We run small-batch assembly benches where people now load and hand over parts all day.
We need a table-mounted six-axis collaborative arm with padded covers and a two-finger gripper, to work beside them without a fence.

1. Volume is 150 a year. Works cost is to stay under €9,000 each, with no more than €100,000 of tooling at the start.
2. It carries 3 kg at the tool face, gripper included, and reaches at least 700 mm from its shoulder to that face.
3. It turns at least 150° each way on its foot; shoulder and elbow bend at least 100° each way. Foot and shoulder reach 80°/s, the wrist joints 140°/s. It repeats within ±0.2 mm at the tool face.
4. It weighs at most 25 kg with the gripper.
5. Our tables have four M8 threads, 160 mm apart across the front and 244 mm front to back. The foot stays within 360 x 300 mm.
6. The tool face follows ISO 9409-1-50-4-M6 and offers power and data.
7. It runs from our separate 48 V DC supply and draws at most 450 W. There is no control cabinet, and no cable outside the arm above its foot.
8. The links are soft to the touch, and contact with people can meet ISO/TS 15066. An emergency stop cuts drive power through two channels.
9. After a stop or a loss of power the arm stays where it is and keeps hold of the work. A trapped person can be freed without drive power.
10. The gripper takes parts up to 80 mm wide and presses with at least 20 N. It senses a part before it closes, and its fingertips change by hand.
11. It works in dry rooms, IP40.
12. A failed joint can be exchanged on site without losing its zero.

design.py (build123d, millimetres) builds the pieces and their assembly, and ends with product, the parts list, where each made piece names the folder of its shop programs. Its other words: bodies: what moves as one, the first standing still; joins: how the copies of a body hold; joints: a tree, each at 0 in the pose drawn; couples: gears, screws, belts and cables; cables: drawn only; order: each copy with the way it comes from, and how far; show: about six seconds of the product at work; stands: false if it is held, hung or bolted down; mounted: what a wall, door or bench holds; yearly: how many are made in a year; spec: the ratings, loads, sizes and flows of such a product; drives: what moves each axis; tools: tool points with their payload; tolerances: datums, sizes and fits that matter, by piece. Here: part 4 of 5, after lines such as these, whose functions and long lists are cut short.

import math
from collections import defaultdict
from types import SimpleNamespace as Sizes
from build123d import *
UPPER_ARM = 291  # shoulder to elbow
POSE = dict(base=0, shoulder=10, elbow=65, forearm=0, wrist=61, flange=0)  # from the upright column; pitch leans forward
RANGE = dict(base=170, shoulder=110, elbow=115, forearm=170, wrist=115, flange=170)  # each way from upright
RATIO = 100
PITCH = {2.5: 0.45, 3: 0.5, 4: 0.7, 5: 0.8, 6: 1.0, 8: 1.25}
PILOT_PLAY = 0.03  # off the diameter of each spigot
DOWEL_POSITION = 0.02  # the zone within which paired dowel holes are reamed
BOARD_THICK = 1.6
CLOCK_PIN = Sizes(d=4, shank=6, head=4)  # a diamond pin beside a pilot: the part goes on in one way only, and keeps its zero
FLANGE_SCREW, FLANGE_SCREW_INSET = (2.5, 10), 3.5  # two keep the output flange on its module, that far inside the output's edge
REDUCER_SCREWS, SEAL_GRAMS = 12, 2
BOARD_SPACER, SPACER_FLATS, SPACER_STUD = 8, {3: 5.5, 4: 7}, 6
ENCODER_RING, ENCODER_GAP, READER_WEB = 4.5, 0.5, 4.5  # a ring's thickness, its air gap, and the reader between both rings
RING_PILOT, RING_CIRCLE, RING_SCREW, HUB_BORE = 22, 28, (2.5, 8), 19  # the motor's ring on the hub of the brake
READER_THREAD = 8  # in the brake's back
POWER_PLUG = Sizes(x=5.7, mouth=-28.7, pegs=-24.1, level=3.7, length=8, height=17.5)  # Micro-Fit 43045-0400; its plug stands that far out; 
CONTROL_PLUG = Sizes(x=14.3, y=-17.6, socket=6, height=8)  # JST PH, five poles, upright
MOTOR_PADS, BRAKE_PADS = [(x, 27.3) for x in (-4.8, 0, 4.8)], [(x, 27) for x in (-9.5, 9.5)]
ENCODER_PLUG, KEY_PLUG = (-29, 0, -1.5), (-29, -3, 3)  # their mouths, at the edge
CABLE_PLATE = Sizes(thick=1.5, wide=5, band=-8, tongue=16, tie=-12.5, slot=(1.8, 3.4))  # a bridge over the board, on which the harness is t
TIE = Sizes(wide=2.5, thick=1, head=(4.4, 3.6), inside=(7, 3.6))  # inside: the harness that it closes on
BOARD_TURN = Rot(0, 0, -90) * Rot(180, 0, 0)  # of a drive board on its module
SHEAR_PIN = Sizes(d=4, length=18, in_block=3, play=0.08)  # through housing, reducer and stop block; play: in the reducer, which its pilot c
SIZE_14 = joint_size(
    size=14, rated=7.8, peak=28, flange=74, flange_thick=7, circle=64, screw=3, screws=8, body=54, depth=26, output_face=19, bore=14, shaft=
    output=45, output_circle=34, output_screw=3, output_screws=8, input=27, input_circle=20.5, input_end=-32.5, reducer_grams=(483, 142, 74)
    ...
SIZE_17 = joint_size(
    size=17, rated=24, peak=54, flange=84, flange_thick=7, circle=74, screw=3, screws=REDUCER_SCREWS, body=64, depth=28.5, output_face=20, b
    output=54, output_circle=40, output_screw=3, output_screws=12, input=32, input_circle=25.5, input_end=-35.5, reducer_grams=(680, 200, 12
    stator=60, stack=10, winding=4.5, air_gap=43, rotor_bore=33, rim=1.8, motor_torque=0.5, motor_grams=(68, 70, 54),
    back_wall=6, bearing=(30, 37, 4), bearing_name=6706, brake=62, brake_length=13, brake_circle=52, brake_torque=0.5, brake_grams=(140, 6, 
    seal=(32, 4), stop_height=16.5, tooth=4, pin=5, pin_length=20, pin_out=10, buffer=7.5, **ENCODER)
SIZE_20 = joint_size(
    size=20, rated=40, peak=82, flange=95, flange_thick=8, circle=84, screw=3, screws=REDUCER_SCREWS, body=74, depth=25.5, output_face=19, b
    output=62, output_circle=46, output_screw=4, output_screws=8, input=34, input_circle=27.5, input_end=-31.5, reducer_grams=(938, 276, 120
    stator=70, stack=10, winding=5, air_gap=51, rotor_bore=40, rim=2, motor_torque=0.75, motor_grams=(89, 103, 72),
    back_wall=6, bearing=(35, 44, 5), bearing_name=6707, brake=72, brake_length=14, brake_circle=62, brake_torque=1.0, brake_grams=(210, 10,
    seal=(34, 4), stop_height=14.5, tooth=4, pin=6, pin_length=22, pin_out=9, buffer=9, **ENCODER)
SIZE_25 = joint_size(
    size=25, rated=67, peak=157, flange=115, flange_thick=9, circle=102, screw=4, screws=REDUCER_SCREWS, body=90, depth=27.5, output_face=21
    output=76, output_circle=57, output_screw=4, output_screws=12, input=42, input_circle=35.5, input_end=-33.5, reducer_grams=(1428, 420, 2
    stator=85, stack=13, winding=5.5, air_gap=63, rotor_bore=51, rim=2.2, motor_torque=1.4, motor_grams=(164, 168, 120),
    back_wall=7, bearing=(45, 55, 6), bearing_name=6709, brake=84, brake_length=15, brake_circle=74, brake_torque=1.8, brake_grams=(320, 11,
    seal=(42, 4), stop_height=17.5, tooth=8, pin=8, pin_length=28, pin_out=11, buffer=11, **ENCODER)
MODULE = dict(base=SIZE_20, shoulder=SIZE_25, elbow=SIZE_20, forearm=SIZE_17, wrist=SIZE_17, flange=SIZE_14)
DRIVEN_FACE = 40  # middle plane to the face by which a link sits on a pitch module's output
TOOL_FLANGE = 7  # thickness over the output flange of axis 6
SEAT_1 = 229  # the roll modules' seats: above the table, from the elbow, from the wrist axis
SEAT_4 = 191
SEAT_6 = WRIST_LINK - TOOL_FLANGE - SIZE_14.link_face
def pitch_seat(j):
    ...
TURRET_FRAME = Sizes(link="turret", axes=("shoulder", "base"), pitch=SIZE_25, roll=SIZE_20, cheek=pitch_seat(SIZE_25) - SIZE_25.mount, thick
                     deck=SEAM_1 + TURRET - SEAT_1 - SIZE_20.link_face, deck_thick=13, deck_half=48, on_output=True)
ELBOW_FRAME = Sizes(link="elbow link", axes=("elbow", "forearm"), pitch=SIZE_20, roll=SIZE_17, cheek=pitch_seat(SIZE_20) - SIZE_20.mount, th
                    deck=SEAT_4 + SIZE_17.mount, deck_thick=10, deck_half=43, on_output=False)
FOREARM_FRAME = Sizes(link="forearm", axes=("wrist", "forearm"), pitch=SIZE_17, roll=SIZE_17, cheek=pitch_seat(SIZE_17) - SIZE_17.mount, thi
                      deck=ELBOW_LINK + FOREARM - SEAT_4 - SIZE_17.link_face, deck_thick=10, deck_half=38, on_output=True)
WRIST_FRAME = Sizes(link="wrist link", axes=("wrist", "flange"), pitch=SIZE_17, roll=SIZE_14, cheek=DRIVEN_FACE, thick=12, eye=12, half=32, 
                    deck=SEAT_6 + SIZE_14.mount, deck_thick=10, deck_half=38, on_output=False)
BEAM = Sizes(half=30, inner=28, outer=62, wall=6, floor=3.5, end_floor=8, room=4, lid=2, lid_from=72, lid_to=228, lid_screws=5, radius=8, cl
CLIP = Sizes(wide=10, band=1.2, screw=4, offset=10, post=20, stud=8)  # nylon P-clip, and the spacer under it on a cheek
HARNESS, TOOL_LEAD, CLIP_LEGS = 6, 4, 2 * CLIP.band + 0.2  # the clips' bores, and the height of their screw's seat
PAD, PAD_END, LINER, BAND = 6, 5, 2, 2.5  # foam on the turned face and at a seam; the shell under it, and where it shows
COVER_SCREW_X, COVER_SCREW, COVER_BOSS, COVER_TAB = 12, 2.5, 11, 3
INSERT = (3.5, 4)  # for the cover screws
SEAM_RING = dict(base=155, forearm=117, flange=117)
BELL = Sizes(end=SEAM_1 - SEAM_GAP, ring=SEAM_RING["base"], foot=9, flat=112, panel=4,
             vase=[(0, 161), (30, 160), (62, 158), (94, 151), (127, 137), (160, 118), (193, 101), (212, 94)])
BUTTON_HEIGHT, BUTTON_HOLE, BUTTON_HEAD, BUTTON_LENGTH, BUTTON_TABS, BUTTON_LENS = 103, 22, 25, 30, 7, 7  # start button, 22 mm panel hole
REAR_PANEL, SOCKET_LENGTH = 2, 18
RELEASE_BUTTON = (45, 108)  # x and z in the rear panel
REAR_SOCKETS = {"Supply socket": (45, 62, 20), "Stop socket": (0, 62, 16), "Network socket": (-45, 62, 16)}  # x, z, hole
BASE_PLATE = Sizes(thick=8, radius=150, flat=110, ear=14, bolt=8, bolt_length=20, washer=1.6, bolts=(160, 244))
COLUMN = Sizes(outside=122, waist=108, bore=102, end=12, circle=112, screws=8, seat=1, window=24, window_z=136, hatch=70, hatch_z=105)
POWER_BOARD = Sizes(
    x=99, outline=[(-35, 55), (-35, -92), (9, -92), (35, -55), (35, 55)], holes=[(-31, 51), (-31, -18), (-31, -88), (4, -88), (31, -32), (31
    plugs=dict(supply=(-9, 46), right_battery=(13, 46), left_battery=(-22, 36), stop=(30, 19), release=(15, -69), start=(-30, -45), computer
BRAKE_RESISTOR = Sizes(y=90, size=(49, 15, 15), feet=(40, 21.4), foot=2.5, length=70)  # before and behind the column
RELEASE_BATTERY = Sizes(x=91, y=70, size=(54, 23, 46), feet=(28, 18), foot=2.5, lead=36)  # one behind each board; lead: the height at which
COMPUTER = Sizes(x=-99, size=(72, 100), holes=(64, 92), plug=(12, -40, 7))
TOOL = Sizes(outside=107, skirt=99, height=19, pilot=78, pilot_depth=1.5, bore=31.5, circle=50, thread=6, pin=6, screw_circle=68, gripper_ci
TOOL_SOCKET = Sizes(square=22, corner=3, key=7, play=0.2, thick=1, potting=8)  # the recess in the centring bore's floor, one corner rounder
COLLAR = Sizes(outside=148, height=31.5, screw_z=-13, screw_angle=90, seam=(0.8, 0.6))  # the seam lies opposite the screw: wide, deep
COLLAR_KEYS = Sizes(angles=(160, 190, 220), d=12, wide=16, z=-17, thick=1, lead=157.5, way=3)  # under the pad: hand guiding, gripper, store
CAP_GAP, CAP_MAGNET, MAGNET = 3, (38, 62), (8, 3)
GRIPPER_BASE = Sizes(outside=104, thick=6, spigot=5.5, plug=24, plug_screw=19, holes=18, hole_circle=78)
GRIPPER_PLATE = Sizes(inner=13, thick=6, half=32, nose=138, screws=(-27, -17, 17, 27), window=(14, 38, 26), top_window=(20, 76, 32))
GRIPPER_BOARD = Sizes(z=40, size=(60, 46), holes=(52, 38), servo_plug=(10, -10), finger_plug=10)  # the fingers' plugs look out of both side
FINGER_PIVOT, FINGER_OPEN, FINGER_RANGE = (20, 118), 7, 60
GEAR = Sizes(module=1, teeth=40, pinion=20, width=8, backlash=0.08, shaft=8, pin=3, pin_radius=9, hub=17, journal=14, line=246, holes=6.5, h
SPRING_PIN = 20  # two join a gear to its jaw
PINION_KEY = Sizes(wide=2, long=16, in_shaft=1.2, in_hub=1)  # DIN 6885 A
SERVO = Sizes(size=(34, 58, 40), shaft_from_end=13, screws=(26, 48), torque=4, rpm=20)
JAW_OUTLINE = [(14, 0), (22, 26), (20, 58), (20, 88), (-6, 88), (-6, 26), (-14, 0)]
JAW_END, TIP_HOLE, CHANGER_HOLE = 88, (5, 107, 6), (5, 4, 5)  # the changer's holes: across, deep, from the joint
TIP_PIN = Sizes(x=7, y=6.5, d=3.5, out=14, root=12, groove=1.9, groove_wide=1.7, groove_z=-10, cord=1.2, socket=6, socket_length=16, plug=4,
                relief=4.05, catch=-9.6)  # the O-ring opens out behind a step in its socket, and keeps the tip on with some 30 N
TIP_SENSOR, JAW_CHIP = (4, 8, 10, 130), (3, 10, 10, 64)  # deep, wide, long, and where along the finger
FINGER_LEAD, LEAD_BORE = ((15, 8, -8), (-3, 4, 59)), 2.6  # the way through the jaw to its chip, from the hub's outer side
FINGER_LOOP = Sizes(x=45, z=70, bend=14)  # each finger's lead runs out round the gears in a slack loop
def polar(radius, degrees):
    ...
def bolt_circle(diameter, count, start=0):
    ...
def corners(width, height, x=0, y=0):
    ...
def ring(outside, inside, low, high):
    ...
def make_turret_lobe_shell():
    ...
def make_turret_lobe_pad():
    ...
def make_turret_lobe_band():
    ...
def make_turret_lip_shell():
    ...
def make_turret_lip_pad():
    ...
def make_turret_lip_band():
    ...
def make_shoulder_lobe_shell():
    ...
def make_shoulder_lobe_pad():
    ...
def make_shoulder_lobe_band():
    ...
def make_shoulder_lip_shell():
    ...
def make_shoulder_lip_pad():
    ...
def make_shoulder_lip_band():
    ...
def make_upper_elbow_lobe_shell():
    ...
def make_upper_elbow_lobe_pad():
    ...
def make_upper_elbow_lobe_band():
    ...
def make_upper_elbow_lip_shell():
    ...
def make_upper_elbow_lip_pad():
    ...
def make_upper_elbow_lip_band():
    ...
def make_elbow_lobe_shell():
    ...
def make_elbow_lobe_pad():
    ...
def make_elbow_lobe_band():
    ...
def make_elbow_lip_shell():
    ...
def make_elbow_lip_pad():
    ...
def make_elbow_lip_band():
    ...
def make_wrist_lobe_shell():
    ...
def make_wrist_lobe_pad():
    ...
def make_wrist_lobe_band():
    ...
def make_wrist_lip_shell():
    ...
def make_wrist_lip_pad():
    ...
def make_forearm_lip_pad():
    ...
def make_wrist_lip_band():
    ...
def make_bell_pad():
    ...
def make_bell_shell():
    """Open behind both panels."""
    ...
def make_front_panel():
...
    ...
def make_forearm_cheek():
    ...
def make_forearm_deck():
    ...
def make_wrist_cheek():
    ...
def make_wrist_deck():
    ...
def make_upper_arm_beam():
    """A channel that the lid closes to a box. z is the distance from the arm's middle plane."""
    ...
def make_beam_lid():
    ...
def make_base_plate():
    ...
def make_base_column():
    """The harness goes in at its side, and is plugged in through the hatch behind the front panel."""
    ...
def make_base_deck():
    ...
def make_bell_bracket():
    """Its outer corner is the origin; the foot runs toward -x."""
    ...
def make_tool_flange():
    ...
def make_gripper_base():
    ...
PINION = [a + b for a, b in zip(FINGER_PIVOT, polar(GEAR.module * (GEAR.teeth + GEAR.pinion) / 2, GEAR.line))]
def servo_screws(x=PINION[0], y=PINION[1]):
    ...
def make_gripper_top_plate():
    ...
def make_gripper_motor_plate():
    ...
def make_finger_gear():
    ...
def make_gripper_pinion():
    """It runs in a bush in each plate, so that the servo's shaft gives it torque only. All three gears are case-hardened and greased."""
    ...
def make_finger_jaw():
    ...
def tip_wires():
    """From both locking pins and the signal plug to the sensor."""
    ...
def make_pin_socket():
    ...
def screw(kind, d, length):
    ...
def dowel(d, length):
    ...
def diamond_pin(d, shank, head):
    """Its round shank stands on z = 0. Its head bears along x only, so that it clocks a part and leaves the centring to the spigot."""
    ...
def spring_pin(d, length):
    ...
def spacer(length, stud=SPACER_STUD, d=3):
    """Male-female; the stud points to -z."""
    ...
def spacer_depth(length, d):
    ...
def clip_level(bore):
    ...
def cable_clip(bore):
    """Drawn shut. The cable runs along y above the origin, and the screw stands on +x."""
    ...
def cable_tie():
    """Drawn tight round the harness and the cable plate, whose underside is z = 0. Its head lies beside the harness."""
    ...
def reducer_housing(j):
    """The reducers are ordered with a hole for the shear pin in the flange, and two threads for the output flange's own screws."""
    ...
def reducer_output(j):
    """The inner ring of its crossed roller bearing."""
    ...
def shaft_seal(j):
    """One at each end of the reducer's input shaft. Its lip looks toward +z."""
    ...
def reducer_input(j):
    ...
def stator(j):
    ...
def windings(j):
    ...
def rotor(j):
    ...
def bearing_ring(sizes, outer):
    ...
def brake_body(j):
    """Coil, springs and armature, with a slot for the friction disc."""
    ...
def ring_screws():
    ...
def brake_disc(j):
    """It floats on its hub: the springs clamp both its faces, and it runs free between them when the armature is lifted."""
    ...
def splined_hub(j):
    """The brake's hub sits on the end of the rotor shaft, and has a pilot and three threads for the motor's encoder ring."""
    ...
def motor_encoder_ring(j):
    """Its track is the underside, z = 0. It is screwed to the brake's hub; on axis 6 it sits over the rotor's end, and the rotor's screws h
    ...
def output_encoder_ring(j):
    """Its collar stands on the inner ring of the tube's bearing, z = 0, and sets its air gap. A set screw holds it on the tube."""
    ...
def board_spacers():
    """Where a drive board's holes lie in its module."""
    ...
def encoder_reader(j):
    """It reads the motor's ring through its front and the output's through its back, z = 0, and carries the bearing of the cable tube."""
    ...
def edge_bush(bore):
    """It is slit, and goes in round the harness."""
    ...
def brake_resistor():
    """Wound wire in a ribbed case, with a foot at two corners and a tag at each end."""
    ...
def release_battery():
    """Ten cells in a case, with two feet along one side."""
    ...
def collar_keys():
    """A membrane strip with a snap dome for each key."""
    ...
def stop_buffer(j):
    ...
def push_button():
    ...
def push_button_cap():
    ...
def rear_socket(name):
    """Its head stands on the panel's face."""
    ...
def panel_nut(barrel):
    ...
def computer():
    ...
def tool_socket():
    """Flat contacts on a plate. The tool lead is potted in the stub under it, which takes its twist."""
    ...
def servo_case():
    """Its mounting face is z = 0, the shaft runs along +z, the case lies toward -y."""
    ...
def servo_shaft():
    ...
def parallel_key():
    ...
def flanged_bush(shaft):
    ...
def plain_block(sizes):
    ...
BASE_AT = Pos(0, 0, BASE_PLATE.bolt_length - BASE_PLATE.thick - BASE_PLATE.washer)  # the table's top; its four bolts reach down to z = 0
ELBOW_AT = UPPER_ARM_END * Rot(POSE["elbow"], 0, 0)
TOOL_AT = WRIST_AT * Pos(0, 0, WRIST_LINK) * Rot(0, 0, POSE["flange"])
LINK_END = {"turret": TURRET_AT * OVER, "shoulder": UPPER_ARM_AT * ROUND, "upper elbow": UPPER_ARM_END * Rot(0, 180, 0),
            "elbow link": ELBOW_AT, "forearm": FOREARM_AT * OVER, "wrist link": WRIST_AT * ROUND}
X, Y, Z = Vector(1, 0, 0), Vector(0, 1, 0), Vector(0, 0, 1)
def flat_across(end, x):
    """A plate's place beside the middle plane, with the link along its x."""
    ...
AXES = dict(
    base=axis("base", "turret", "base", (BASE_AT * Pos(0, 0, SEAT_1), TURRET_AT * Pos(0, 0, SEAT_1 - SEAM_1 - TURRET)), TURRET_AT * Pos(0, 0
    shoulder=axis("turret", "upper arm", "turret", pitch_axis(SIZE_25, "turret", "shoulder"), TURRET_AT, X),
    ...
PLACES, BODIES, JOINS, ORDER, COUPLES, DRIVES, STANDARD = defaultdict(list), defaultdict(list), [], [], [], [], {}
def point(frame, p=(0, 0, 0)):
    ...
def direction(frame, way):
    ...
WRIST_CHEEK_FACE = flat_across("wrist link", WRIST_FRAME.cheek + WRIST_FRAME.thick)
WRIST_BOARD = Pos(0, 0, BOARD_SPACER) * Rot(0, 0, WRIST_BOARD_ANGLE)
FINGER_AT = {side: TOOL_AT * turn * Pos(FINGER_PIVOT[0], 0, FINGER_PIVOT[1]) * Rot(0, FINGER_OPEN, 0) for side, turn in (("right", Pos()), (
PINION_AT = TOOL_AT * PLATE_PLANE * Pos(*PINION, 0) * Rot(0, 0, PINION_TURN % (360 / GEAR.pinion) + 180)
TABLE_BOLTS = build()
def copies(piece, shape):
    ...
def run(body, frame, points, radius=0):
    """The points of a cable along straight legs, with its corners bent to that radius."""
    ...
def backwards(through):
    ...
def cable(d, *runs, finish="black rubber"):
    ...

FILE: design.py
def bundle(cores, through):
    """Loose cores, each as (diameter, finish, across, over), which keep their places round one way as it bends."""
    marks, before = [], Vector(through[0][2])
    side = Plane((0, 0, 0), z_dir=before).x_dir
    for body, p, way in through:
        if (turn := before.cross(Vector(way))).length > 1e-4:
            side = side.rotate(Axis((0, 0, 0), turn), before.get_angle(Vector(way)))
        before = Vector(way)
        marks.append((body, Vector(p), way, side, before.cross(side)))
    return [cable(d, [[body, point(Pos(p + across * a + over * b)), way] for body, p, way, across, over in marks], finish=finish) for d, finish, a, b in cores]


POWER_CORE, WIRE, MOTOR_LEAD, SIGNAL_LEAD, SERVO_LEAD = 1.6, 1.1, 1.6, 2, 3  # 0.75 and 0.25 mm2 in thin ETFE; the rest over their sleeves
POWER_CORES = [(POWER_CORE, "red rubber" if a < 0 else "black rubber", a, b) for a, b in corners(POWER_CORE, POWER_CORE)]
CONTROL_CORES = [(WIRE, f"{colour} rubber", *p) for colour, p in zip(("yellow", "orange", "black", "white", "green"), bolt_circle(1.7 * WIRE, 5))]
PHASES = list(zip(bolt_circle(2.1, 3, 60), ("red rubber", "yellow rubber", "blue rubber")))
BEND, TIGHT_BEND, WIRE_BEND = 9, 6, 4.3  # of the harness in a link, and of its power and control cores at a plug
BESIDE = dict(power=1.5, control=-1.7)  # how both bundles lie across the middle of the harness
TIE_LEVEL = BOARD_THICK + BOARD_SPACER + CABLE_PLATE.thick + TIE.inside[1] / 2
BOARD_AT = {name: a.housing_at * Pos(0, 0, MODULE[name].board_front) * BOARD_TURN for name, a in AXES.items()} | {"flange": WRIST_CHEEK_FACE * WRIST_BOARD}
BOARD_FACE = BASE_PLATE.thick + BOARD_SPACER + BOARD_THICK  # of both boards in the base


def power_plug(name, z=BOARD_FACE + CONTROL_PLUG.socket):
    x, y = POWER_BOARD.plugs[name]
    return POWER_BOARD.x + x, y, z


def into_tube(name, kind):
    """From the plug on a drive board, back through the tie, and down through the board's middle."""
    x, plug_end, level = -BESIDE[kind], POWER_PLUG.mouth - POWER_PLUG.length, BOARD_THICK + POWER_PLUG.level
    if kind == "power":
        turn = plug_end - TIGHT_BEND
        tail, radius = [(POWER_PLUG.x + 1.5, POWER_PLUG.mouth, level), (POWER_PLUG.x + 1.5, turn, level), (x - 1, turn, TIE_LEVEL + 0.8), (x, CABLE_PLATE.tie - 6, TIE_LEVEL)], TIGHT_BEND
    else:
        c, top = CONTROL_PLUG, TIE_LEVEL + 1
        tail, radius = [(c.x, c.y - 2, BOARD_THICK + c.socket), (c.x, c.y - 2, top), (x, c.y - 2, top), (x, CABLE_PLATE.tie - 2, TIE_LEVEL)], WIRE_BEND
    return run(AXES[name].fixed, BOARD_AT[name], [*tail, (x, 0, TIE_LEVEL), (x, 0, -BOARD_SPACER)], radius)


def into_plug(name, kind):
    """The last of the way from the link to a drive board's other plug."""
    c, level = CONTROL_PLUG, BOARD_THICK + POWER_PLUG.level
    if kind == "power":
        points = [(-POWER_PLUG.x, POWER_PLUG.mouth - POWER_PLUG.length, level), (-POWER_PLUG.x, POWER_PLUG.mouth, level)]
    else:
        points = [(-POWER_PLUG.x - 6, POWER_PLUG.mouth - 5, level + 2), (-c.x, c.y - 7, TIE_LEVEL + 1), (-c.x, c.y, TIE_LEVEL + 1), (-c.x, c.y, BOARD_THICK + c.socket)]
    return run(AXES[name].fixed, BOARD_AT[name], points, WIRE_BEND)


def deck_to_clip(f, turn, kind):
    """From the roll module under a deck, through the cheek's window, and through the clip."""
    window = min(f.clip + CLIP.wide / 2 + BEND + 1, (f.window[0] + f.window[1]) / 2 + 2)
    x, y = f.cheek + f.thick + CLIP.post + clip_level(HARNESS), -clip_line(f) + BESIDE[kind]
    points = [(0, BESIDE[kind], f.deck + 4), (0, BESIDE[kind], turn), (f.cheek - 10, y, window), (x, y, window), (x, y, f.clip - CLIP.wide / 2)]
    return run(f.link, LINK_END[f.link], points, BEND)


def harness(kind):
    """Its six lengths, from the power board to the drive board of axis 6."""
    y, level = BESIDE[kind], SEAT_1 + SIZE_20.board_front - BOARD_THICK - POWER_PLUG.level
    (first, last), over_screws, in_clips = BEAM.clips, BEAM.outer - 5, DRIVEN_FACE + BEAM.end_floor + clip_level(HARNESS)
    duct = [(0, DRIVEN_FACE - 4), (0, over_screws), (first - 34, over_screws), (first - 14, in_clips), (last + 14, in_clips), (last + 32, over_screws), (UPPER_ARM, over_screws), (UPPER_ARM, DRIVEN_FACE - 4)]
    x, start_y, _ = power_plug(kind)
    rise = [power_plug(kind), (x, start_y, 70), (COLUMN.outside / 2 + 18, POWER_PLUG.x - y, level), (COLUMN.bore / 2 - 8, POWER_PLUG.x - y, level)]
    elbow, roll = pitch_seat(SIZE_20) - SIZE_20.board_front + BOARD_THICK + POWER_PLUG.level, SEAT_4 + SIZE_17.board_front - BOARD_THICK - POWER_PLUG.level
    link = [(elbow, y - POWER_PLUG.x, 50), (elbow, y - POWER_PLUG.x, 62), (elbow - 8, POWER_PLUG.x - y, roll), (ELBOW_FRAME.cheek + 6, POWER_PLUG.x - y, roll)]
    return [run("base", BASE_AT, rise, BEND) + into_plug("base", kind),
            into_tube("base", kind) + deck_to_clip(TURRET_FRAME, 98, kind) + into_plug("shoulder", kind),
            into_tube("shoulder", kind) + run("upper arm", flat_across("shoulder", 0), [(x, y, z) for x, z in duct], BEND) + backwards(into_tube("elbow", kind)),
            backwards(into_plug("elbow", kind)) + run("elbow link", ELBOW_AT, link, BEND) + into_plug("forearm", kind),
            into_tube("forearm", kind) + deck_to_clip(FOREARM_FRAME, 82, kind) + into_plug("wrist", kind),
            into_tube("wrist", kind) + backwards(into_tube("flange", kind))]


def tool_leads():
    """From the drive board of axis 6 through the clip, the cheek's window and the tube: the control cores to the tool socket, and the keys' pair on to the collar."""
    f, k, wrist = WRIST_FRAME, COLLAR_KEYS, LINK_END["wrist link"]
    x, window, end = f.cheek + f.thick + clip_level(TOOL_LEAD), (f.window[0] + f.window[1]) / 2 + 2, SEAT_6 + tube_ends(SIZE_14)[1]
    turn = f.clip - CLIP.wide / 2 - WIRE_BEND - 1  # under the board's edge, so that they enter the clip straight

    def to_tube(y):
        return run("wrist link", wrist, [(x, 10, turn + y), (x, y, turn + y), (x, y, window), (24, y, window), (0, y, end - 4), (0, y, end + 8)], WIRE_BEND)

    socket = run("hand", TOOL_AT, [(0, 0, -TOOL_FLANGE - TOOL_SOCKET.potting - 8), (0, 0, -TOOL_FLANGE - TOOL_SOCKET.potting)])
    c = CONTROL_PLUG
    plug = run("wrist link", BOARD_AT["flange"], [(-c.x, c.y, BOARD_THICK + c.socket), (-c.x, c.y, TIE_LEVEL + 1), *[(-c.x - 9, c.y - 8, z) for z in (TIE_LEVEL + 1, 1)]], WIRE_BEND)
    groove = key_lead_groove()[1] + WIRE / 2 + 0.2 - SIZE_14.link_face - TOOL_FLANGE
    over_tube = (tube_ends(SIZE_14)[0] - SIZE_14.link_face) / 2 - TOOL_FLANGE  # the pair leaves the potting between the tube's end and the contact plate
    out = [(*polar(radius, k.lead), z) for radius, z in ((SIZE_14.tube_bore / 2 - 0.3, over_tube), (TOOL.pilot / 2 + 1, groove), (TOOL.skirt / 2 - 1, KEY_LEAD_Z), (COLLAR.outside / 2 - PAD - k.thick, KEY_LEAD_Z))]
    key_plug = run("wrist link", BOARD_AT["flange"], [KEY_PLUG, (KEY_PLUG[0] - 5, *KEY_PLUG[1:]), (KEY_PLUG[0] - 1, -20, 0)], WIRE_BEND)
    return [*bundle(CONTROL_CORES, plug + to_tube(0) + socket),
            cable(WIRE, key_plug, to_tube(1.5), socket, finish="grey rubber"), cable(WIRE, run("hand", TOOL_AT, out, WIRE_BEND), finish="grey rubber")]


def flange_leads():
    """From the motor and the encoder of axis 6, through the wrist cheek's window, round the board's edge, and into it."""
    j, wrist, level = SIZE_14, LINK_END["wrist link"], WRIST_FRAME.cheek + WRIST_FRAME.thick + 2
    board, window = wrist.inverse() * BOARD_AT["flange"], WRIST_FRAME.window[0] + 9

    def to_board(d, points, end, finish):
        return cable(d, run("wrist link", wrist, [*points, *[tuple((board * Pos(*p)).position) for p in end]], 3 * d), finish=finish)

    x, y, z = ENCODER_PLUG
    leads = [to_board(WIRE, [(18, 12, SEAT_6 + j.reader_back), (18, 12, window), (level + 2, 12, window)], [(x - 5, -22, z - 3), (x - 6, y, z), ENCODER_PLUG], "grey rubber")]
    for k, (((x, y), finish), pad) in enumerate(zip(PHASES, MOTOR_PADS)):
        x, side, z, lane = j.lead_radius + x, -12 - 2 * k, window + 2 * k, 31.5 + 1.7 * k
        round_edge = [(*polar(lane, angle), 1.5 - BOARD_SPACER) for angle in (-15, 15, 45, 70)]
        leads.append(to_board(MOTOR_LEAD, [(x, y, SEAT_6 + j.stack_back - j.winding), (x, y, z), (level - 16, side, z), (level, side, z)], [*round_edge, (*pad, 1.5 - BOARD_SPACER), (*pad, 0)], finish))
    return leads


def module_leads(name):
    j, a, (x, y, z) = MODULE[name], AXES[name], ENCODER_PLUG

    def to_board(d, start, x, y, pad, finish):
        bore = run(a.fixed, a.housing_at, [(x - j.lead_radius, y, start), (x - j.lead_radius, y, j.brake_back - 2)])
        return cable(d, bore, [[a.fixed, point(BOARD_AT[name], pad), direction(BOARD_AT[name], Z)]], finish=finish)

    reader = -BOARD_SPACER - 1.5
    return [*[to_board(MOTOR_LEAD, j.stack_back - j.winding, x, y, pad, finish) for ((x, y), finish), pad in zip(PHASES, MOTOR_PADS)],
            *[to_board(WIRE, j.brake_back, 0, -pad[0] / 2.5, pad, "orange rubber") for pad in BRAKE_PADS],
            cable(WIRE, run(a.fixed, BOARD_AT[name], [(-j.reader / 2, y, reader), (x - 6, y, reader), (x - 6, y, z), ENCODER_PLUG], 3.5 * WIRE), finish="grey rubber")]


def arm_cables():
    lengths = [(through, cores) for kind, cores in (("power", POWER_CORES), ("control", CONTROL_CORES)) for through in harness(kind)]
    return [*[core for through, cores in lengths for core in bundle(cores, through)],
            *tool_leads(), *flange_leads(), *[lead for name in AXES if MODULE[name].brake for lead in module_leads(name)]]


def base_cables():
    rear, r = BELL.flat - BELL.panel + REAR_PANEL, BRAKE_RESISTOR
    (supply, z, _), (stop, _, _), (network, _, _), (release, release_z) = *REAR_SOCKETS.values(), RELEASE_BUTTON
    back, tabs, button, sockets = rear - SOCKET_LENGTH, rear - BUTTON_LENGTH - BUTTON_TABS, BUTTON_LENGTH + BUTTON_TABS - BELL.flat, BOARD_FACE + 13
    computer, tag = (COMPUTER.x + COMPUTER.plug[0], COMPUTER.plug[1]), BASE_PLATE.thick + r.size[2] / 2
    paths = [(5, [(supply, back, z), (supply, back - 22, z), power_plug("supply", z), power_plug("supply")]),
             (4, [(stop, back, z), (stop, back - 20, z), (44, 56, z + 18), power_plug("stop", z + 8), power_plug("stop")]),
             (4, [(network, back, z), (network, back - 20, z), (COMPUTER.x + 12, 41, z), (COMPUTER.x + 12, 41, sockets)]),
             (3, [(5.5, button, BUTTON_HEIGHT), (5.5, button + 11, BUTTON_HEIGHT), (60, -60, 80), power_plug("start", 56), power_plug("start")]),
             (3, [(release, tabs, release_z), (release, tabs - 12, release_z), (100, 30, 90), power_plug("release", 74), power_plug("release")]),
             (4, [power_plug("computer"), power_plug("computer", 52), (45, -80, 52), (-50, -80, 52), (*computer, 52), (*computer, BOARD_FACE + COMPUTER.plug[2])])]
    b = RELEASE_BATTERY
    paths += [(3, [(power_plug("right_battery")[0], b.y - b.size[1] / 2, b.lead), power_plug("right_battery", b.lead), power_plug("right_battery")]),
              (3, [(b.size[0] / 2 - b.x, b.y, b.lead), (40, b.y, b.lead), (62, 46, b.lead), power_plug("left_battery", b.lead), power_plug("left_battery")])]
    x, y, top = power_plug("chopper", BOARD_FACE + 9)
    for k, (end, side) in enumerate(((1, -1), (-1, -1), (1, 1), (-1, 1))):  # from both tags of both resistors
        start, pin, level = (end * r.length / 2, side * r.y, tag), y + 4 * k - 6, 40 + 2 * k
        over = [(end * (r.length / 2 + 7), side * r.y, z) for z in (tag, level)] + [(52, r.y - 22, level), (67, 30, level), (67, -40, level)] * (side > 0)
        paths.append((POWER_CORE, [start, *over, (x, pin, level), (x, pin, top)]))
    return [cable(d, run("base", BASE_AT, points, 3 * d)) for d, points in paths]


def gripper_cables():
    level, (x, y) = GRIPPER_PLATE.inner - BOARD_SPACER - BOARD_THICK - 3, GRIPPER_BOARD.servo_plug
    near, edge, plug = GRIPPER_BOARD.z - GRIPPER_BOARD.size[1] / 2 + 3, GRIPPER_BOARD.size[0] / 2 - 3, GRIPPER_BOARD.z + GRIPPER_BOARD.finger_plug
    servo_end, chip = PINION[1] + SERVO.shaft_from_end - SERVO.size[1], JAW_OUTLINE[-3][0] + 1 + JAW_CHIP[0]
    sockets = [(y, JAW_END - long) for y, long in ((-TIP_PIN.y, TIP_PIN.socket_length), (0, 8), (TIP_PIN.y, TIP_PIN.socket_length))]
    leads = [cable(SERVO_LEAD, run("hand", TOOL_AT, [(0, level, GRIPPER_BASE.thick + 2), (0, level, near)])),
             cable(SERVO_LEAD, run("hand", TOOL_AT, [(x, level, GRIPPER_BOARD.z + y), (x, -34, GRIPPER_BOARD.z + y), (x, -34, servo_end)], 3 * SERVO_LEAD))]
    for s, side in ((1, "right"), (-1, "left")):
        body, at, loop = f"{side} finger", FINGER_AT[side], [(s * edge, level, plug), (s * FINGER_LOOP.x, level, plug), (s * FINGER_LOOP.x, level, FINGER_LOOP.z)]
        leads.append(cable(SIGNAL_LEAD, run("hand", TOOL_AT, loop, FINGER_LOOP.bend), run(body, at, [(x, s * y, z) for x, y, z in FINGER_LEAD]), finish="grey rubber"))
        leads += [cable(WIRE, run(body, at, [(chip, y / 2, JAW_CHIP[3]), (TIP_PIN.x, y, JAW_CHIP[3]), (TIP_PIN.x, y, z)], 4 * WIRE), finish="grey rubber") for y, z in sockets]
        leads += [cable(WIRE, run(body, at, ends), finish="grey rubber") for ends in tip_wires()]
    return leads


# ================================================================ pieces
def made(material, finish, *names):
    return {name: {"folder": name.lower().replace(" ", "_"), "material": material, "finish": finish} for name in names}


def bought(name, material, finish, grams, threads=None):
    return {"bought": name, "material": material, "finish": finish, "grams": grams, **({"threads": threads} if threads else {})}


def tapped(d, points, start, end, male=False, pitch=None):
    return [{"male": male, "d": d, "pitch": pitch or PITCH[d], "from": [round(x, 3), round(y, 3), start], "to": [round(x, 3), round(y, 3), end]} for x, y in points]


def hardened_pin(d, length):
    return bought(f"hardened dowel pin {d} m6 x {length}, steel, ISO 8734", "hardened steel, 60 HRC", "ground steel", round(0.00616 * d ** 2 * length, 2))


def bearing_pieces(name, sizes):
    bearing = "thin section bearing {} x {} x {}, radial, {}".format(*sizes, name)
    return {f"Bearing {name} {side} ring": bought(bearing, "bearing steel", "bright steel", round(sizes[0] * sizes[2] / share, 1)) for side, share in (("outer", 20), ("inner", 30))}

def module_pieces(j):
    gear = f"strain wave reducer, hollow unit {j.size}, {RATIO} to 1, {j.rated} N m, bore {j.bore}, closed and greased, with pin hole"
    motor = f"frameless torque motor {j.stator} x {j.stack}, bore {j.rotor_bore}, {j.motor_torque} N m"
    small, on_output = "" if j.brake else f" {j.size}", tapped(j.output_screw, output_holes(j), j.output_face, j.output_face - 2 * j.output_screw)
    on_output += tapped(FLANGE_SCREW[0], flange_screws(j), j.output_face, j.output_face - 2 * FLANGE_SCREW[0]) * bool(j.brake)
    level = -ENCODER_GAP - ENCODER_RING / 2
    set_screw = [{"male": False, "d": 3, "pitch": PITCH[3], "from": [j.output_ring / 2, 0, level], "to": [j.journal / 2, 0, level]}]
    pieces = {
        **made("aluminium 7075-T6", "anodised aluminium", f"Housing {j.size}", f"Output flange {j.size}", f"Rotor shaft {j.size}"),
        **made("aluminium 6061-T6", "aluminium", f"Cable tube {j.size}"),
        **made("alloy steel 42CrMo4", "blackened steel", f"Stop block {j.size}"),
        f"Reducer {j.size} housing": bought(gear, "alloy steel", "grey steel", j.reducer_grams[0] - 2 * SEAL_GRAMS),
        f"Reducer {j.size} output": bought(gear, "bearing steel", "bright steel", j.reducer_grams[1], on_output),
        f"Reducer {j.size} input": bought(gear, "alloy steel", "bright steel", j.reducer_grams[2], tapped(3, bolt_circle(j.input_circle, 6), j.input_end, j.input_end + 5)),
        f"Reducer {j.size} shaft seal": bought(gear, "rubber NBR on a steel ring", "black rubber", SEAL_GRAMS),
        f"Stator {j.stator}": bought(motor, "laminated silicon steel", "steel", j.motor_grams[0]),
        f"Windings {j.stator}": bought(motor, "copper, potted", "copper", j.motor_grams[1]),
        f"Rotor {j.stator}": bought(motor, "steel ring with neodymium magnets", "nickel", j.motor_grams[2]),
        f"Stop pin {j.pin}x{j.pin_length}": hardened_pin(j.pin, j.pin_length),
        f"Stop buffer {j.pin}": bought(f"polyurethane tube {j.buffer} x {j.pin}, 95 Shore A, cut to {j.pin_out}", "TPU", "orange plastic", round((j.buffer ** 2 - j.pin ** 2) * j.pin_out / 1060, 2)),
        f"Motor encoder ring{small}": bought(f"magnetic encoder ring {j.motor_ring}, axial", "steel with ferrite track", "dark grey steel", round(j.motor_ring / 2)),
        f"Output encoder ring{small}": bought(f"magnetic encoder ring {j.output_ring}, axial, with set screw", "steel with ferrite track", "dark grey steel", round(j.output_ring / 2), set_screw),
        f"Encoder reader{small}": bought(f"dual absolute encoder reader {j.reader}, 17 and 19 bit, 3.3 V, with bearing seat", "aluminium case", "blue anodised aluminium", round(j.reader * j.reader_thick / 16),
                                         tapped(3, board_spacers(), 0, SPACER_STUD + 1) * bool(j.brake)),
        **bearing_pieces(j.tube_bearing_name, j.tube_bearing)}
    if j.brake:
        brake, hub = f"spring-applied brake {j.brake_torque} N m, 24 V, 8 W to lift and 2 W to hold, disc on a splined hub, hollow, bore {HUB_BORE}, {j.brake} x {j.brake_length}", j.brake_back - ENCODER_GAP
        pieces |= {
            f"Brake {j.size} body": bought(brake, "mild steel S235", "zinc steel", j.brake_grams[0], tapped(3, reader_holes(j), j.brake_back, j.brake_back + READER_THREAD)),
            f"Brake {j.size} disc": bought(brake, "aluminium disc with linings", "dark grey steel", j.brake_grams[1]),
            f"Brake {j.size} hub": bought(brake, "aluminium hub", "dark grey anodised aluminium", j.brake_grams[2], tapped(RING_SCREW[0], ring_screws(), hub, hub + 2 * RING_SCREW[0])),
            **bearing_pieces(j.bearing_name, j.bearing)}
    return pieces


def spacer_piece(length, stud=SPACER_STUD, d=3):
    return bought(f"male-female hexagon standoff M{d} x {length} + {stud}, {SPACER_FLATS[d]} across flats, brass", "brass", "nickel", round((0.18 * length + 0.33) * (d / 3) ** 2, 2),
                  tapped(d, [(0, 0)], -1.5 * PITCH[d], -stud, True) + tapped(d, [(0, 0)], length, length - spacer_depth(length, d)))


def panel_pieces(name, what, barrel, grams):
    return {name: bought(what, "stainless steel 304", "stainless steel", grams, tapped(barrel, [(0, 0)], 0, -16, True, 1)),
            f"{name} nut": bought(f"panel nut M{barrel}x1, {barrel + 3} across flats", "nickel brass", "nickel", round(barrel / 8, 1), tapped(barrel, [(0, 0)], 0, -3, False, 1))}


def standard_piece(kind, d, length):
    size = f"{d}x{length}" if kind in ("ISO2338", "TAPPING") else f"M{d}x{length}"
    return {"bought": f"{kind} {size}", "finish": "bright steel" if kind == "ISO2338" or d == BASE_PLATE.bolt else "blackened steel"}


BANDED = [f"{name} {half}" for name in ("Turret", "Shoulder", "Upper elbow", "Elbow", "Wrist") for half in ("lobe", "lip")]
PADDED = BANDED + ["Bell", "Collar", "Gripper left", "Gripper right"]
MOULDED = [name for name in BANDED if name.endswith("lobe")] + ["Bell"]
BUTTON_NAME = f"panel push button {BUTTON_HOLE} mm, momentary, flush, 5 A"
SERVO_NAME = f"servo gear motor 24 V 15 W, {SERVO.torque} N m, {SERVO.rpm} rpm, with absolute encoder and a spring-applied brake that holds its peak torque"
PIECES = {
    **made("ABS", "white plastic", *[f"{name} shell" for name in MOULDED]),
    **made("PA12", "white plastic", *[f"{name} shell" for name in PADDED if name not in MOULDED], "Front panel", "Gripper cap", "Finger jaw", "Finger tip"),
    **made("foam", "white plastic", *[f"{name} band" for name in BANDED]),
    **made("foam", "#1c1c1e plastic", *[f"{name} pad" for name in PADDED], "Forearm lip pad"),
    **made("aluminium 6061-T6", "anodised aluminium", "Base plate", "Base column", "Base deck", "Upper arm beam", "Gripper base",
           *[f"{name} {plate}" for name in ("Turret", "Elbow", "Forearm", "Wrist") for plate in ("cheek", "deck")]),
    **made("aluminium 6061-T6", "black anodised aluminium", "Gripper top plate", "Gripper motor plate"),
    **made("aluminium 6061-T6", "bright aluminium", *[f"{name.capitalize()} seam ring" for name in SEAM_RING]),
    **made("aluminium 7075-T6", "grey anodised aluminium", "Tool flange"),
    **made("aluminium 5052-H32", "aluminium", "Cable plate", "Beam lid", "Bell bracket"),
    **made("aluminium 5052-H32", "white paint", "Connector panel"),
    **made("case-hardening steel 16MnCr5", "blackened steel", "Finger gear", "Gripper pinion"),
    **made("stainless steel 420", "gold", "Locking pin"),
    **made("brass C360", "gold", "Pin socket"),
    **made("FR4", "green plastic", "Drive board", "Power board", "Gripper board"),
    **{name: piece for j in MODULE.values() for name, piece in module_pieces(j).items()},
    **{name: standard_piece(*sizes) for name, sizes in STANDARD.items()},
    "Spacer": spacer_piece(BOARD_SPACER),
    "Clip spacer": spacer_piece(CLIP.post, CLIP.stud, CLIP.screw),
    **{f"Cable clip {bore}": bought(f"nylon P-clip {bore} mm, {CLIP.wide} wide, M{CLIP.screw}, black", "PA6", "black plastic", round(0.2 + bore / 11, 2)) | {"flexible": True} for bore in (HARNESS, TOOL_LEAD)},
    "Cable tie": bought(f"cable tie {TIE.wide} x 100, nylon, black", "PA6", "black plastic", 0.15) | {"flexible": True},
    **panel_pieces("Start button", BUTTON_NAME, BUTTON_HOLE, 28.8),
    **panel_pieces("Release button", BUTTON_NAME, BUTTON_HOLE, 28.8),
    **{f"{name} button cap": bought(BUTTON_NAME, "stainless steel 304", "stainless steel", 4.8) for name in ("Start", "Release")},
    "Collar keys": bought("membrane keypad, three keys on a resistor ladder, 3.3 V, self-adhesive", "PET", "grey plastic", 2) | {"flexible": True},
    "Brake resistor": bought("wirewound resistor 15 ohm 50 W, in an aluminium case", "aluminium case", "gold anodised aluminium", 32),
    "Release battery": bought("nickel-metal hydride battery 12 V 0.8 Ah, for 3 A, ten AAA cells in a case with two feet", "steel cells, ABS case", "black plastic", 140),
    "Shear pin": hardened_pin(SHEAR_PIN.d, SHEAR_PIN.length),
    "Clocking pin": bought(f"hardened diamond pin, shank {CLOCK_PIN.d} m6, head {CLOCK_PIN.d - PILOT_PLAY}, {CLOCK_PIN.shank + CLOCK_PIN.head} long", "hardened steel, 60 HRC", "ground steel", 0.9),
    "Spring pin": bought(f"spring pin ISO 8752 {GEAR.pin} x {SPRING_PIN}, steel", "spring steel", "blackened steel", 0.7),
    **panel_pieces("Supply socket", "circular panel socket 20 mm, 4 poles, 48 V 20 A, keyed", REAR_SOCKETS["Supply socket"][2], 22),
    **panel_pieces("Stop socket", "circular panel socket 16 mm, 8 poles, for the two-channel emergency and protective stop", REAR_SOCKETS["Stop socket"][2], 14),
    **panel_pieces("Network socket", "circular panel socket 16 mm, 8 poles, Ethernet", REAR_SOCKETS["Network socket"][2], 14),
    "Computer": bought("embedded computer 100 x 72, 24 V 12 W, with Ethernet, CAN and heat sink", "FR4, aluminium", "dark grey aluminium", 160),
    "Edge bush": bought("slit cable protection bush 14 x 12, nylon", "PA6", "black plastic", 0.3),
    "Insert": {"bought": f"INSERT M{COVER_SCREW}x{INSERT[1]}"},
    "Washer M8": {"bought": "ISO7089 M8", "finish": "bright steel"},
    "Magnet": {"bought": "MAGNET {}x{}".format(*MAGNET)},
    "Tool socket": bought(f"contact plate {TOOL_SOCKET.square} x {TOOL_SOCKET.square}, keyed, 6 poles, 24 V 3 A, with potted leads", "PBT with gilt contacts", "black plastic", 3),
    "Tool plug": bought("spring contact plug 24, with a screw ear, 6 poles, 24 V 3 A", "PBT with gilt contacts", "black plastic", 6),
    "Gripper servo": bought(SERVO_NAME, "aluminium case", "black anodised aluminium", 200, tapped(3, servo_screws(0, 0), 0, -7)),
    "Gripper servo shaft": bought(SERVO_NAME, "steel", "bright steel", 15),
    "Diamond pin": bought(f"hardened diamond pin, shank {TOOL.pin} m6, head {TOOL.pin - PILOT_PLAY}, {2 * GRIPPER_BASE.thick} long", "hardened steel, 60 HRC", "ground steel", 2.2),
    "Parallel key": bought("parallel key DIN6885 A {0} x {0} x {1}, steel C45".format(PINION_KEY.wide, PINION_KEY.long), "steel C45", "bright steel", 0.49),
    "Flanged bush": bought("flanged plain bush 8 x 10 x 7, polymer", "bearing polymer", "dark grey plastic", 0.5),
    "Pinion bush": bought("flanged plain bush 14 x 16 x 7, polymer", "bearing polymer", "dark grey plastic", 0.8),
    "Pin O-ring": bought(f"O-ring {TIP_PIN.groove} x {TIP_PIN.cord}, conductive silicone", "silicone", "black rubber", 0.01),
    "Signal plug": bought("coaxial signal plug 4 mm", "brass, PTFE", "gold", 0.5),
    "Signal socket": bought("coaxial signal socket 4 mm, floating 0.3", "brass, PTFE", "gold", 0.5),
    "Tip sensor": bought("infrared distance sensor 8 x 10, 3.3 V", "plastic", "black plastic", 0.5),
    "Jaw chip": bought("sensor evaluation module 10 x 10, 3.3 V", "plastic", "black plastic", 0.5)}


def hinge(name, parent, child, frame, way, reach=None):
    return {"name": name, "type": "hinge", "on": parent, "moves": child, "at": point(frame), "axis": direction(frame, way), **({"range": reach} if reach else {})}


JOINTS = [
    *[hinge(name, a.parent, a.child, a.at, a.way, [-RANGE[name] - POSE[name], RANGE[name] - POSE[name]]) for name, a in AXES.items()],
    *[hinge(f"{name} rotor", a.fixed, f"{name} rotor", a.at, a.way) for name, a in AXES.items()],
    hinge("grip", "hand", "right finger", FINGER_AT["right"], Y, [-FINGER_OPEN, FINGER_RANGE - FINGER_OPEN]),
    hinge("left finger", "hand", "left finger", FINGER_AT["left"], -Y, [FINGER_OPEN - FINGER_RANGE, FINGER_OPEN]),
    hinge("pinion", "hand", "pinion", PINION_AT, -Z),
    {"name": "start button", "type": "slide", "on": "base", "moves": "start button", "at": point(BASE_AT, (0, -BELL.flat, BUTTON_HEIGHT)), "axis": [0, 1, 0], "range": [0, 3]},
    {"name": "release button", "type": "slide", "on": "base", "moves": "release button", "at": point(BASE_AT, (RELEASE_BUTTON[0], BELL.flat, RELEASE_BUTTON[1])), "axis": [0, -1, 0], "range": [0, 3]}]


def reamed_true(*places):
    return {"general": "ISO 2768-mK", "features": [{"at": list(at), "position": DOWEL_POSITION} for at in places]}


TOLERANCES = {"Tool flange": reamed_true((0, 0, -3), (0, TOOL.circle / 2, -3)), "Gripper base": reamed_true((0, TOOL.circle / 2, 3))}
for joint in MODULE.values():  # the shear pin's holes, from the reducer's seat and pilot
    for piece, z in ((f"Housing {joint.size}", -3), (f"Reducer {joint.size} housing", 3)):
        TOLERANCES[piece] = reamed_true((*housing_pin(joint), z)) | {"datums": [[-joint.body / 2 - 2, 0, 0], [0, joint.body / 2, -3]]}
for link_name, frame in (("Turret", TURRET_FRAME), ("Elbow", ELBOW_FRAME), ("Forearm", FOREARM_FRAME), ("Wrist", WRIST_FRAME)):
    _, dowel_row = cheek_screws(frame)
    TOLERANCES[f"{link_name} cheek"] = reamed_true(*[(cheek_end(frame) - 4, y, frame.thick / 2) for y in dowel_row])
    TOLERANCES[f"{link_name} deck"] = reamed_true(*[(frame.cheek + frame.thick / 2, y, 4) for y in dowel_row])

if __name__ == "__main__":
    assembly = Compound(children=[
        *copies("Base column", make_base_column()),  # Base column
        *copies("Base deck", make_base_deck()),  # Base deck
        *copies("Cap screw M5x20 with thread lock", screw("ISO4762", 5, 20)),  # Cap screw M5x20 with thread lock
        *copies("Housing 20", make_housing_20()),  # Housing 20
        *copies("Shear pin", dowel(SHEAR_PIN.d, SHEAR_PIN.length)),  # Shear pin
        *copies("Clocking pin", diamond_pin(CLOCK_PIN.d, CLOCK_PIN.shank, CLOCK_PIN.head)),  # Clocking pin
        *copies("Bearing 6707 outer ring", bearing_ring(SIZE_20.bearing, True)),  # Bearing 6707 outer ring
        *copies("Bearing 6707 inner ring", bearing_ring(SIZE_20.bearing, False)),  # Bearing 6707 inner ring
        *copies("Stator 70", stator(SIZE_20)),  # Stator 70
        *copies("Windings 70", windings(SIZE_20)),  # Windings 70
        *copies("Rotor shaft 20", make_rotor_shaft_20()),  # Rotor shaft 20
        *copies("Rotor 70", rotor(SIZE_20)),  # Rotor 70
        *copies("Reducer 20 housing", reducer_housing(SIZE_20)),  # Reducer 20 housing
        *copies("Reducer 20 input", reducer_input(SIZE_20)),  # Reducer 20 input
        *copies("Reducer 20 output", reducer_output(SIZE_20)),  # Reducer 20 output
        *copies("Reducer 20 shaft seal", shaft_seal(SIZE_20)),  # Reducer 20 shaft seal
        *copies("Base seam ring", make_base_seam_ring()),  # Base seam ring
        *copies("Cap screw M3x18 with thread lock", screw("ISO4762", 3, 18)),  # Cap screw M3x18 with thread lock
        *copies("Stop block 20", make_stop_block_20()),  # Stop block 20
        *copies("Cap screw M3x20 with thread lock", screw("ISO4762", 3, 20)),  # Cap screw M3x20 with thread lock
        *copies("Brake 20 body", brake_body(SIZE_20)),  # Brake 20 body
        *copies("Brake 20 disc", brake_disc(SIZE_20)),  # Brake 20 disc
        *copies("Brake 20 hub", splined_hub(SIZE_20)),  # Brake 20 hub
        *copies("Cap screw M3x14 with thread lock", screw("ISO4762", 3, 14)),  # Cap screw M3x14 with thread lock
        *copies("Cap screw M3x35 with thread lock", screw("ISO4762", 3, 35)),  # Cap screw M3x35 with thread lock
        *copies("Motor encoder ring", motor_encoder_ring(SIZE_25)),  # Motor encoder ring
        *copies("Countersunk screw M2.5x8 with thread lock", screw("ISO10642", 2.5, 8)),  # Countersunk screw M2.5x8 with thread lock
        *copies("Output flange 20", make_output_flange_20()),  # Output flange 20
        *copies("Cable tube 20", make_cable_tube_20()),  # Cable tube 20
        *copies("Edge bush", edge_bush(SIZE_20.tube_bore)),  # Edge bush
        *copies("Countersunk screw M2.5x10 with thread lock", screw("ISO10642", 2.5, 10)),  # Countersunk screw M2.5x10 with thread lock
        *copies("Encoder reader", encoder_reader(SIZE_25)),  # Encoder reader
        *copies("Button screw M3x16 with thread lock", screw("ISO7380", 3, 16)),  # Button screw M3x16 with thread lock
        *copies("Bearing 6703 outer ring", bearing_ring(SIZE_25.tube_bearing, True)),  # Bearing 6703 outer ring
        *copies("Bearing 6703 inner ring", bearing_ring(SIZE_25.tube_bearing, False)),  # Bearing 6703 inner ring
        *copies("Output encoder ring", output_encoder_ring(SIZE_25)),  # Output encoder ring
        *copies("Set screw M3x6 with thread lock", screw("ISO4026", 3, 6)),  # Set screw M3x6 with thread lock
        *copies("Spacer", spacer(BOARD_SPACER)),  # Spacer
        *copies("Drive board", make_drive_board()),  # Drive board
        *copies("Cable plate", make_cable_plate()),  # Cable plate
        *copies("Cable tie", cable_tie()),  # Cable tie
        *copies("Button screw M3x6", screw("ISO7380", 3, 6)),  # Button screw M3x6
        *copies("Cap screw M4x18 with thread lock", screw("ISO4762", 4, 18)),  # Cap screw M4x18 with thread lock
        *copies("Base plate", make_base_plate()),  # Base plate
        *copies("Countersunk screw M5x16 with thread lock", screw("ISO10642", 5, 16)),  # Countersunk screw M5x16 with thread lock
        *copies("Bell bracket", make_bell_bracket()),  # Bell bracket
        *copies("Button screw M3x8", screw("ISO7380", 3, 8)),  # Button screw M3x8
        *copies("Brake resistor", brake_resistor()),  # Brake resistor
        *copies("Release battery", release_battery()),  # Release battery
        *copies("Power board", make_power_board()),  # Power board
        *copies("Computer", computer()),  # Computer
        *copies("Bell shell", make_bell_shell()),  # Bell shell
        *copies("Bell pad", make_bell_pad()),  # Bell pad
        *copies("Insert", ring(INSERT[0], COVER_SCREW, -INSERT[1], 0)),  # Insert
        *copies("Front panel", make_front_panel()),  # Front panel
        *copies("Start button", push_button()),  # Start button
        *copies("Start button cap", push_button_cap()),  # Start button cap
        *copies("Start button nut", panel_nut(BUTTON_HOLE)),  # Start button nut
        *copies("Connector panel", make_connector_panel()),  # Connector panel
        *copies("Supply socket", rear_socket("Supply socket")),  # Supply socket
        *copies("Supply socket nut", panel_nut(REAR_SOCKETS["Supply socket"][2])),  # Supply socket nut
        *copies("Stop socket", rear_socket("Stop socket")),  # Stop socket
        *copies("Stop socket nut", panel_nut(REAR_SOCKETS["Stop socket"][2])),  # Stop socket nut
        *copies("Network socket", rear_socket("Network socket")),  # Network socket
        *copies("Network socket nut", panel_nut(REAR_SOCKETS["Network socket"][2])),  # Network socket nut
        *copies("Release button", push_button()),  # Release button
        *copies("Release button cap", push_button_cap()),  # Release button cap
        *copies("Release button nut", panel_nut(BUTTON_HOLE)),  # Release button nut
        *copies("Tapping screw 2.9x9.5", screw("TAPPING", 2.9, 9.5)),  # Tapping screw 2.9x9.5
        *copies("Button screw M2.5x6", screw("ISO7380", 2.5, 6)),  # Button screw M2.5x6
        *copies("Washer M8", ring(16, 8.4, 0, BASE_PLATE.washer)),  # Washer M8
        *copies("Cap screw M8x20", screw("ISO4762", 8, 20)),  # Cap screw M8x20
        *copies("Turret cheek", make_turret_cheek()),  # Turret cheek
        *copies("Clip spacer", spacer(CLIP.post, CLIP.stud, CLIP.screw)),  # Clip spacer
        *copies("Dowel pin 4x16", dowel(4, 16)),  # Dowel pin 4x16
        *copies("Turret deck", make_turret_deck()),  # Turret deck
        *copies("Cap screw M5x18 with thread lock", screw("ISO4762", 5, 18)),  # Cap screw M5x18 with thread lock
        *copies("Stop pin 6x22", dowel(SIZE_20.pin, SIZE_20.pin_length)),  # Stop pin 6x22
        *copies("Stop buffer 6", stop_buffer(SIZE_20)),  # Stop buffer 6
        *copies("Cap screw M4x25 with thread lock", screw("ISO4762", 4, 25)),  # Cap screw M4x25 with thread lock
        *copies("Housing 25", make_housing_25()),  # Housing 25
        *copies("Bearing 6709 outer ring", bearing_ring(SIZE_25.bearing, True)),  # Bearing 6709 outer ring
        *copies("Bearing 6709 inner ring", bearing_ring(SIZE_25.bearing, False)),  # Bearing 6709 inner ring
        *copies("Stator 85", stator(SIZE_25)),  # Stator 85
        *copies("Windings 85", windings(SIZE_25)),  # Windings 85
        *copies("Rotor shaft 25", make_rotor_shaft_25()),  # Rotor shaft 25
        *copies("Rotor 85", rotor(SIZE_25)),  # Rotor 85
        *copies("Reducer 25 housing", reducer_housing(SIZE_25)),  # Reducer 25 housing
        *copies("Reducer 25 input", reducer_input(SIZE_25)),  # Reducer 25 input
        *copies("Reducer 25 output", reducer_output(SIZE_25)),  # Reducer 25 output
        *copies("Reducer 25 shaft seal", shaft_seal(SIZE_25)),  # Reducer 25 shaft seal
        *copies("Cap screw M4x16 with thread lock", screw("ISO4762", 4, 16)),  # Cap screw M4x16 with thread lock
        *copies("Stop block 25", make_stop_block_25()),  # Stop block 25
        *copies("Brake 25 body", brake_body(SIZE_25)),  # Brake 25 body
        *copies("Brake 25 disc", brake_disc(SIZE_25)),  # Brake 25 disc
        *copies("Brake 25 hub", splined_hub(SIZE_25)),  # Brake 25 hub
        *copies("Cap screw M3x40 with thread lock", screw("ISO4762", 3, 40)),  # Cap screw M3x40 with thread lock
        *copies("Output flange 25", make_output_flange_25()),  # Output flange 25
        *copies("Cable tube 25", make_cable_tube_25()),  # Cable tube 25
        *copies("Cap screw M5x25 with thread lock", screw("ISO4762", 5, 25)),  # Cap screw M5x25 with thread lock
        *copies("Cable clip 6", cable_clip(HARNESS)),  # Cable clip 6
        *copies("Button screw M4x8", screw("ISO7380", 4, 8)),  # Button screw M4x8
        *copies("Upper arm beam", make_upper_arm_beam()),  # Upper arm beam
        *copies("Stop pin 8x28", dowel(SIZE_25.pin, SIZE_25.pin_length)),  # Stop pin 8x28
        *copies("Stop buffer 8", stop_buffer(SIZE_25)),  # Stop buffer 8
        *copies("Cap screw M4x20 with thread lock", screw("ISO4762", 4, 20)),  # Cap screw M4x20 with thread lock
        *copies("Elbow cheek", make_elbow_cheek()),  # Elbow cheek
        *copies("Elbow deck", make_elbow_deck()),  # Elbow deck
        *copies("Cap screw M5x16 with thread lock", screw("ISO4762", 5, 16)),  # Cap screw M5x16 with thread lock
        *copies("Housing 17", make_housing_17()),  # Housing 17
        *copies("Bearing 6706 outer ring", bearing_ring(SIZE_17.bearing, True)),  # Bearing 6706 outer ring
        *copies("Bearing 6706 inner ring", bearing_ring(SIZE_17.bearing, False)),  # Bearing 6706 inner ring
        *copies("Stator 60", stator(SIZE_17)),  # Stator 60
        *copies("Windings 60", windings(SIZE_17)),  # Windings 60
        *copies("Rotor shaft 17", make_rotor_shaft_17()),  # Rotor shaft 17
        *copies("Rotor 60", rotor(SIZE_17)),  # Rotor 60
        *copies("Reducer 17 housing", reducer_housing(SIZE_17)),  # Reducer 17 housing
        *copies("Reducer 17 input", reducer_input(SIZE_17)),  # Reducer 17 input
        *copies("Reducer 17 output", reducer_output(SIZE_17)),  # Reducer 17 output
        *copies("Reducer 17 shaft seal", shaft_seal(SIZE_17)),  # Reducer 17 shaft seal
        *copies("Forearm seam ring", make_forearm_seam_ring()),  # Forearm seam ring
        *copies("Cap screw M3x16 with thread lock", screw("ISO4762", 3, 16)),  # Cap screw M3x16 with thread lock
        *copies("Stop block 17", make_stop_block_17()),  # Stop block 17
        *copies("Brake 17 body", brake_body(SIZE_17)),  # Brake 17 body
        *copies("Brake 17 disc", brake_disc(SIZE_17)),  # Brake 17 disc
        *copies("Brake 17 hub", splined_hub(SIZE_17)),  # Brake 17 hub
        *copies("Output flange 17", make_output_flange_17()),  # Output flange 17
        *copies("Cable tube 17", make_cable_tube_17()),  # Cable tube 17
        *copies("Cap screw M4x22 with thread lock", screw("ISO4762", 4, 22)),  # Cap screw M4x22 with thread lock
        *copies("Beam lid", make_beam_lid()),  # Beam lid
        *copies("Forearm cheek", make_forearm_cheek()),  # Forearm cheek
        *copies("Forearm deck", make_forearm_deck()),  # Forearm deck
        *copies("Stop pin 5x20", dowel(SIZE_17.pin, SIZE_17.pin_length)),  # Stop pin 5x20
        *copies("Stop buffer 5", stop_buffer(SIZE_17)),  # Stop buffer 5
        *copies("Wrist cheek", make_wrist_cheek()),  # Wrist cheek
        *copies("Cable clip 4", cable_clip(TOOL_LEAD)),  # Cable clip 4
        *copies("Wrist deck", make_wrist_deck()),  # Wrist deck
        *copies("Housing 14", make_housing_14()),  # Housing 14
        *copies("Stator 50", stator(SIZE_14)),  # Stator 50
        *copies("Windings 50", windings(SIZE_14)),  # Windings 50
        *copies("Rotor shaft 14", make_rotor_shaft_14()),  # Rotor shaft 14
        *copies("Rotor 50", rotor(SIZE_14)),  # Rotor 50
        *copies("Reducer 14 housing", reducer_housing(SIZE_14)),  # Reducer 14 housing
        *copies("Reducer 14 input", reducer_input(SIZE_14)),  # Reducer 14 input
        *copies("Reducer 14 output", reducer_output(SIZE_14)),  # Reducer 14 output
        *copies("Reducer 14 shaft seal", shaft_seal(SIZE_14)),  # Reducer 14 shaft seal
        *copies("Flange seam ring", make_flange_seam_ring()),  # Flange seam ring
        *copies("Stop block 14", make_stop_block_14()),  # Stop block 14
        *copies("Motor encoder ring 14", motor_encoder_ring(SIZE_14)),  # Motor encoder ring 14
        *copies("Output flange 14", make_output_flange_14()),  # Output flange 14
        *copies("Cable tube 14", make_cable_tube_14()),  # Cable tube 14
        *copies("Stop pin 4x10", dowel(SIZE_14.pin, SIZE_14.pin_length)),  # Stop pin 4x10
        *copies("Stop buffer 4", stop_buffer(SIZE_14)),  # Stop buffer 4
        *copies("Cap screw M3x8 with thread lock", screw("ISO4762", 3, 8)),  # Cap screw M3x8 with thread lock
        *copies("Encoder reader 14", encoder_reader(SIZE_14)),  # Encoder reader 14
        *copies("Button screw M3x8 with thread lock", screw("ISO7380", 3, 8)),  # Button screw M3x8 with thread lock
        *copies("Bearing 6701 outer ring", bearing_ring(SIZE_14.tube_bearing, True)),  # Bearing 6701 outer ring
        *copies("Bearing 6701 inner ring", bearing_ring(SIZE_14.tube_bearing, False)),  # Bearing 6701 inner ring
        *copies("Output encoder ring 14", output_encoder_ring(SIZE_14)),  # Output encoder ring 14
        *copies("Button screw M4x16 with thread lock", screw("ISO7380", 4, 16)),  # Button screw M4x16 with thread lock
        *copies("Cap screw M3x22 with thread lock", screw("ISO4762", 3, 22)),  # Cap screw M3x22 with thread lock
        *copies("Tool flange", make_tool_flange()),  # Tool flange
        *copies("Cap screw M4x8 with thread lock", screw("ISO4762", 4, 8)),  # Cap screw M4x8 with thread lock
        *copies("Tool socket", tool_socket()),  # Tool socket
        *copies("Turret lip shell", make_turret_lip_shell()),  # Turret lip shell
        *copies("Turret lip band", make_turret_lip_band()),  # Turret lip band
        *copies("Turret lip pad", make_turret_lip_pad()),  # Turret lip pad
        *copies("Shoulder lip shell", make_shoulder_lip_shell()),  # Shoulder lip shell
        *copies("Shoulder lip band", make_shoulder_lip_band()),  # Shoulder lip band
        *copies("Shoulder lip pad", make_shoulder_lip_pad()),  # Shoulder lip pad
        *copies("Upper elbow lip shell", make_upper_elbow_lip_shell()),  # Upper elbow lip shell
        *copies("Upper elbow lip band", make_upper_elbow_lip_band()),  # Upper elbow lip band
        *copies("Upper elbow lip pad", make_upper_elbow_lip_pad()),  # Upper elbow lip pad
        *copies("Elbow lip shell", make_elbow_lip_shell()),  # Elbow lip shell
        *copies("Elbow lip band", make_elbow_lip_band()),  # Elbow lip band
        *copies("Elbow lip pad", make_elbow_lip_pad()),  # Elbow lip pad
        *copies("Wrist lip shell", make_wrist_lip_shell()),  # Wrist lip shell
        *copies("Wrist lip band", make_wrist_lip_band()),  # Wrist lip band
        *copies("Forearm lip pad", make_forearm_lip_pad()),  # Forearm lip pad
        *copies("Wrist lip pad", make_wrist_lip_pad()),  # Wrist lip pad
        *copies("Turret lobe shell", make_turret_lobe_shell()),  # Turret lobe shell
        *copies("Turret lobe band", make_turret_lobe_band()),  # Turret lobe band
        *copies("Turret lobe pad", make_turret_lobe_pad()),  # Turret lobe pad
        *copies("Shoulder lobe shell", make_shoulder_lobe_shell()),  # Shoulder lobe shell
        *copies("Shoulder lobe band", make_shoulder_lobe_band()),  # Shoulder lobe band
        *copies("Shoulder lobe pad", make_shoulder_lobe_pad()),  # Shoulder lobe pad
        *copies("Upper elbow lobe shell", make_upper_elbow_lobe_shell()),  # Upper elbow lobe shell
        *copies("Upper elbow lobe band", make_upper_elbow_lobe_band()),  # Upper elbow lobe band
        *copies("Upper elbow lobe pad", make_upper_elbow_lobe_pad()),  # Upper elbow lobe pad
        *copies("Elbow lobe shell", make_elbow_lobe_shell()),  # Elbow lobe shell
        *copies("Elbow lobe band", make_elbow_lobe_band()),  # Elbow lobe band
        *copies("Elbow lobe pad", make_elbow_lobe_pad()),  # Elbow lobe pad
        *copies("Wrist lobe shell", make_wrist_lobe_shell()),  # Wrist lobe shell
        *copies("Wrist lobe band", make_wrist_lobe_band()),  # Wrist lobe band
        *copies("Wrist lobe pad", make_wrist_lobe_pad()),  # Wrist lobe pad
        *copies("Collar shell", make_collar_shell()),  # Collar shell
        *copies("Collar keys", collar_keys()),  # Collar keys
        *copies("Collar pad", make_collar_pad()),  # Collar pad
        *copies("Gripper motor plate", make_gripper_motor_plate()),  # Gripper motor plate
        *copies("Flanged bush", flanged_bush(GEAR.shaft)),  # Flanged bush
        *copies("Pinion bush", flanged_bush(GEAR.journal)),  # Pinion bush
        *copies("Gripper servo", servo_case()),  # Gripper servo
        *copies("Gripper servo shaft", servo_shaft()),  # Gripper servo shaft
        *copies("Parallel key", parallel_key()),  # Parallel key
        *copies("Gripper pinion", make_gripper_pinion()),  # Gripper pinion
        *copies("Button screw M3x12 with thread lock", screw("ISO7380", 3, 12)),  # Button screw M3x12 with thread lock
        *copies("Set screw M4x4 with thread lock", screw("ISO4026", 4, 4)),  # Set screw M4x4 with thread lock
        *copies("Finger jaw", make_finger_jaw()),  # Finger jaw
        *copies("Finger gear", make_finger_gear()),  # Finger gear
        *copies("Spring pin", spring_pin(GEAR.pin, SPRING_PIN)),  # Spring pin

        *copies("Dowel pin 8x35", dowel(8, 35)),  # Dowel pin 8x35
        *copies("Pin socket", make_pin_socket()),  # Pin socket
        *copies("Signal socket", ring(TIP_PIN.plug, 2.05, -8, 0)),  # Signal socket
        *copies("Jaw chip", plain_block(JAW_CHIP)),  # Jaw chip
        *copies("Gripper top plate", make_gripper_top_plate()),  # Gripper top plate
        *copies("Dowel pin 5x24", dowel(5, 24)),  # Dowel pin 5x24
        *copies("Gripper board", make_gripper_board()),  # Gripper board
        *copies("Gripper base", make_gripper_base()),  # Gripper base
        *copies("Diamond pin", diamond_pin(TOOL.pin, GRIPPER_BASE.thick, GRIPPER_BASE.thick)),  # Diamond pin
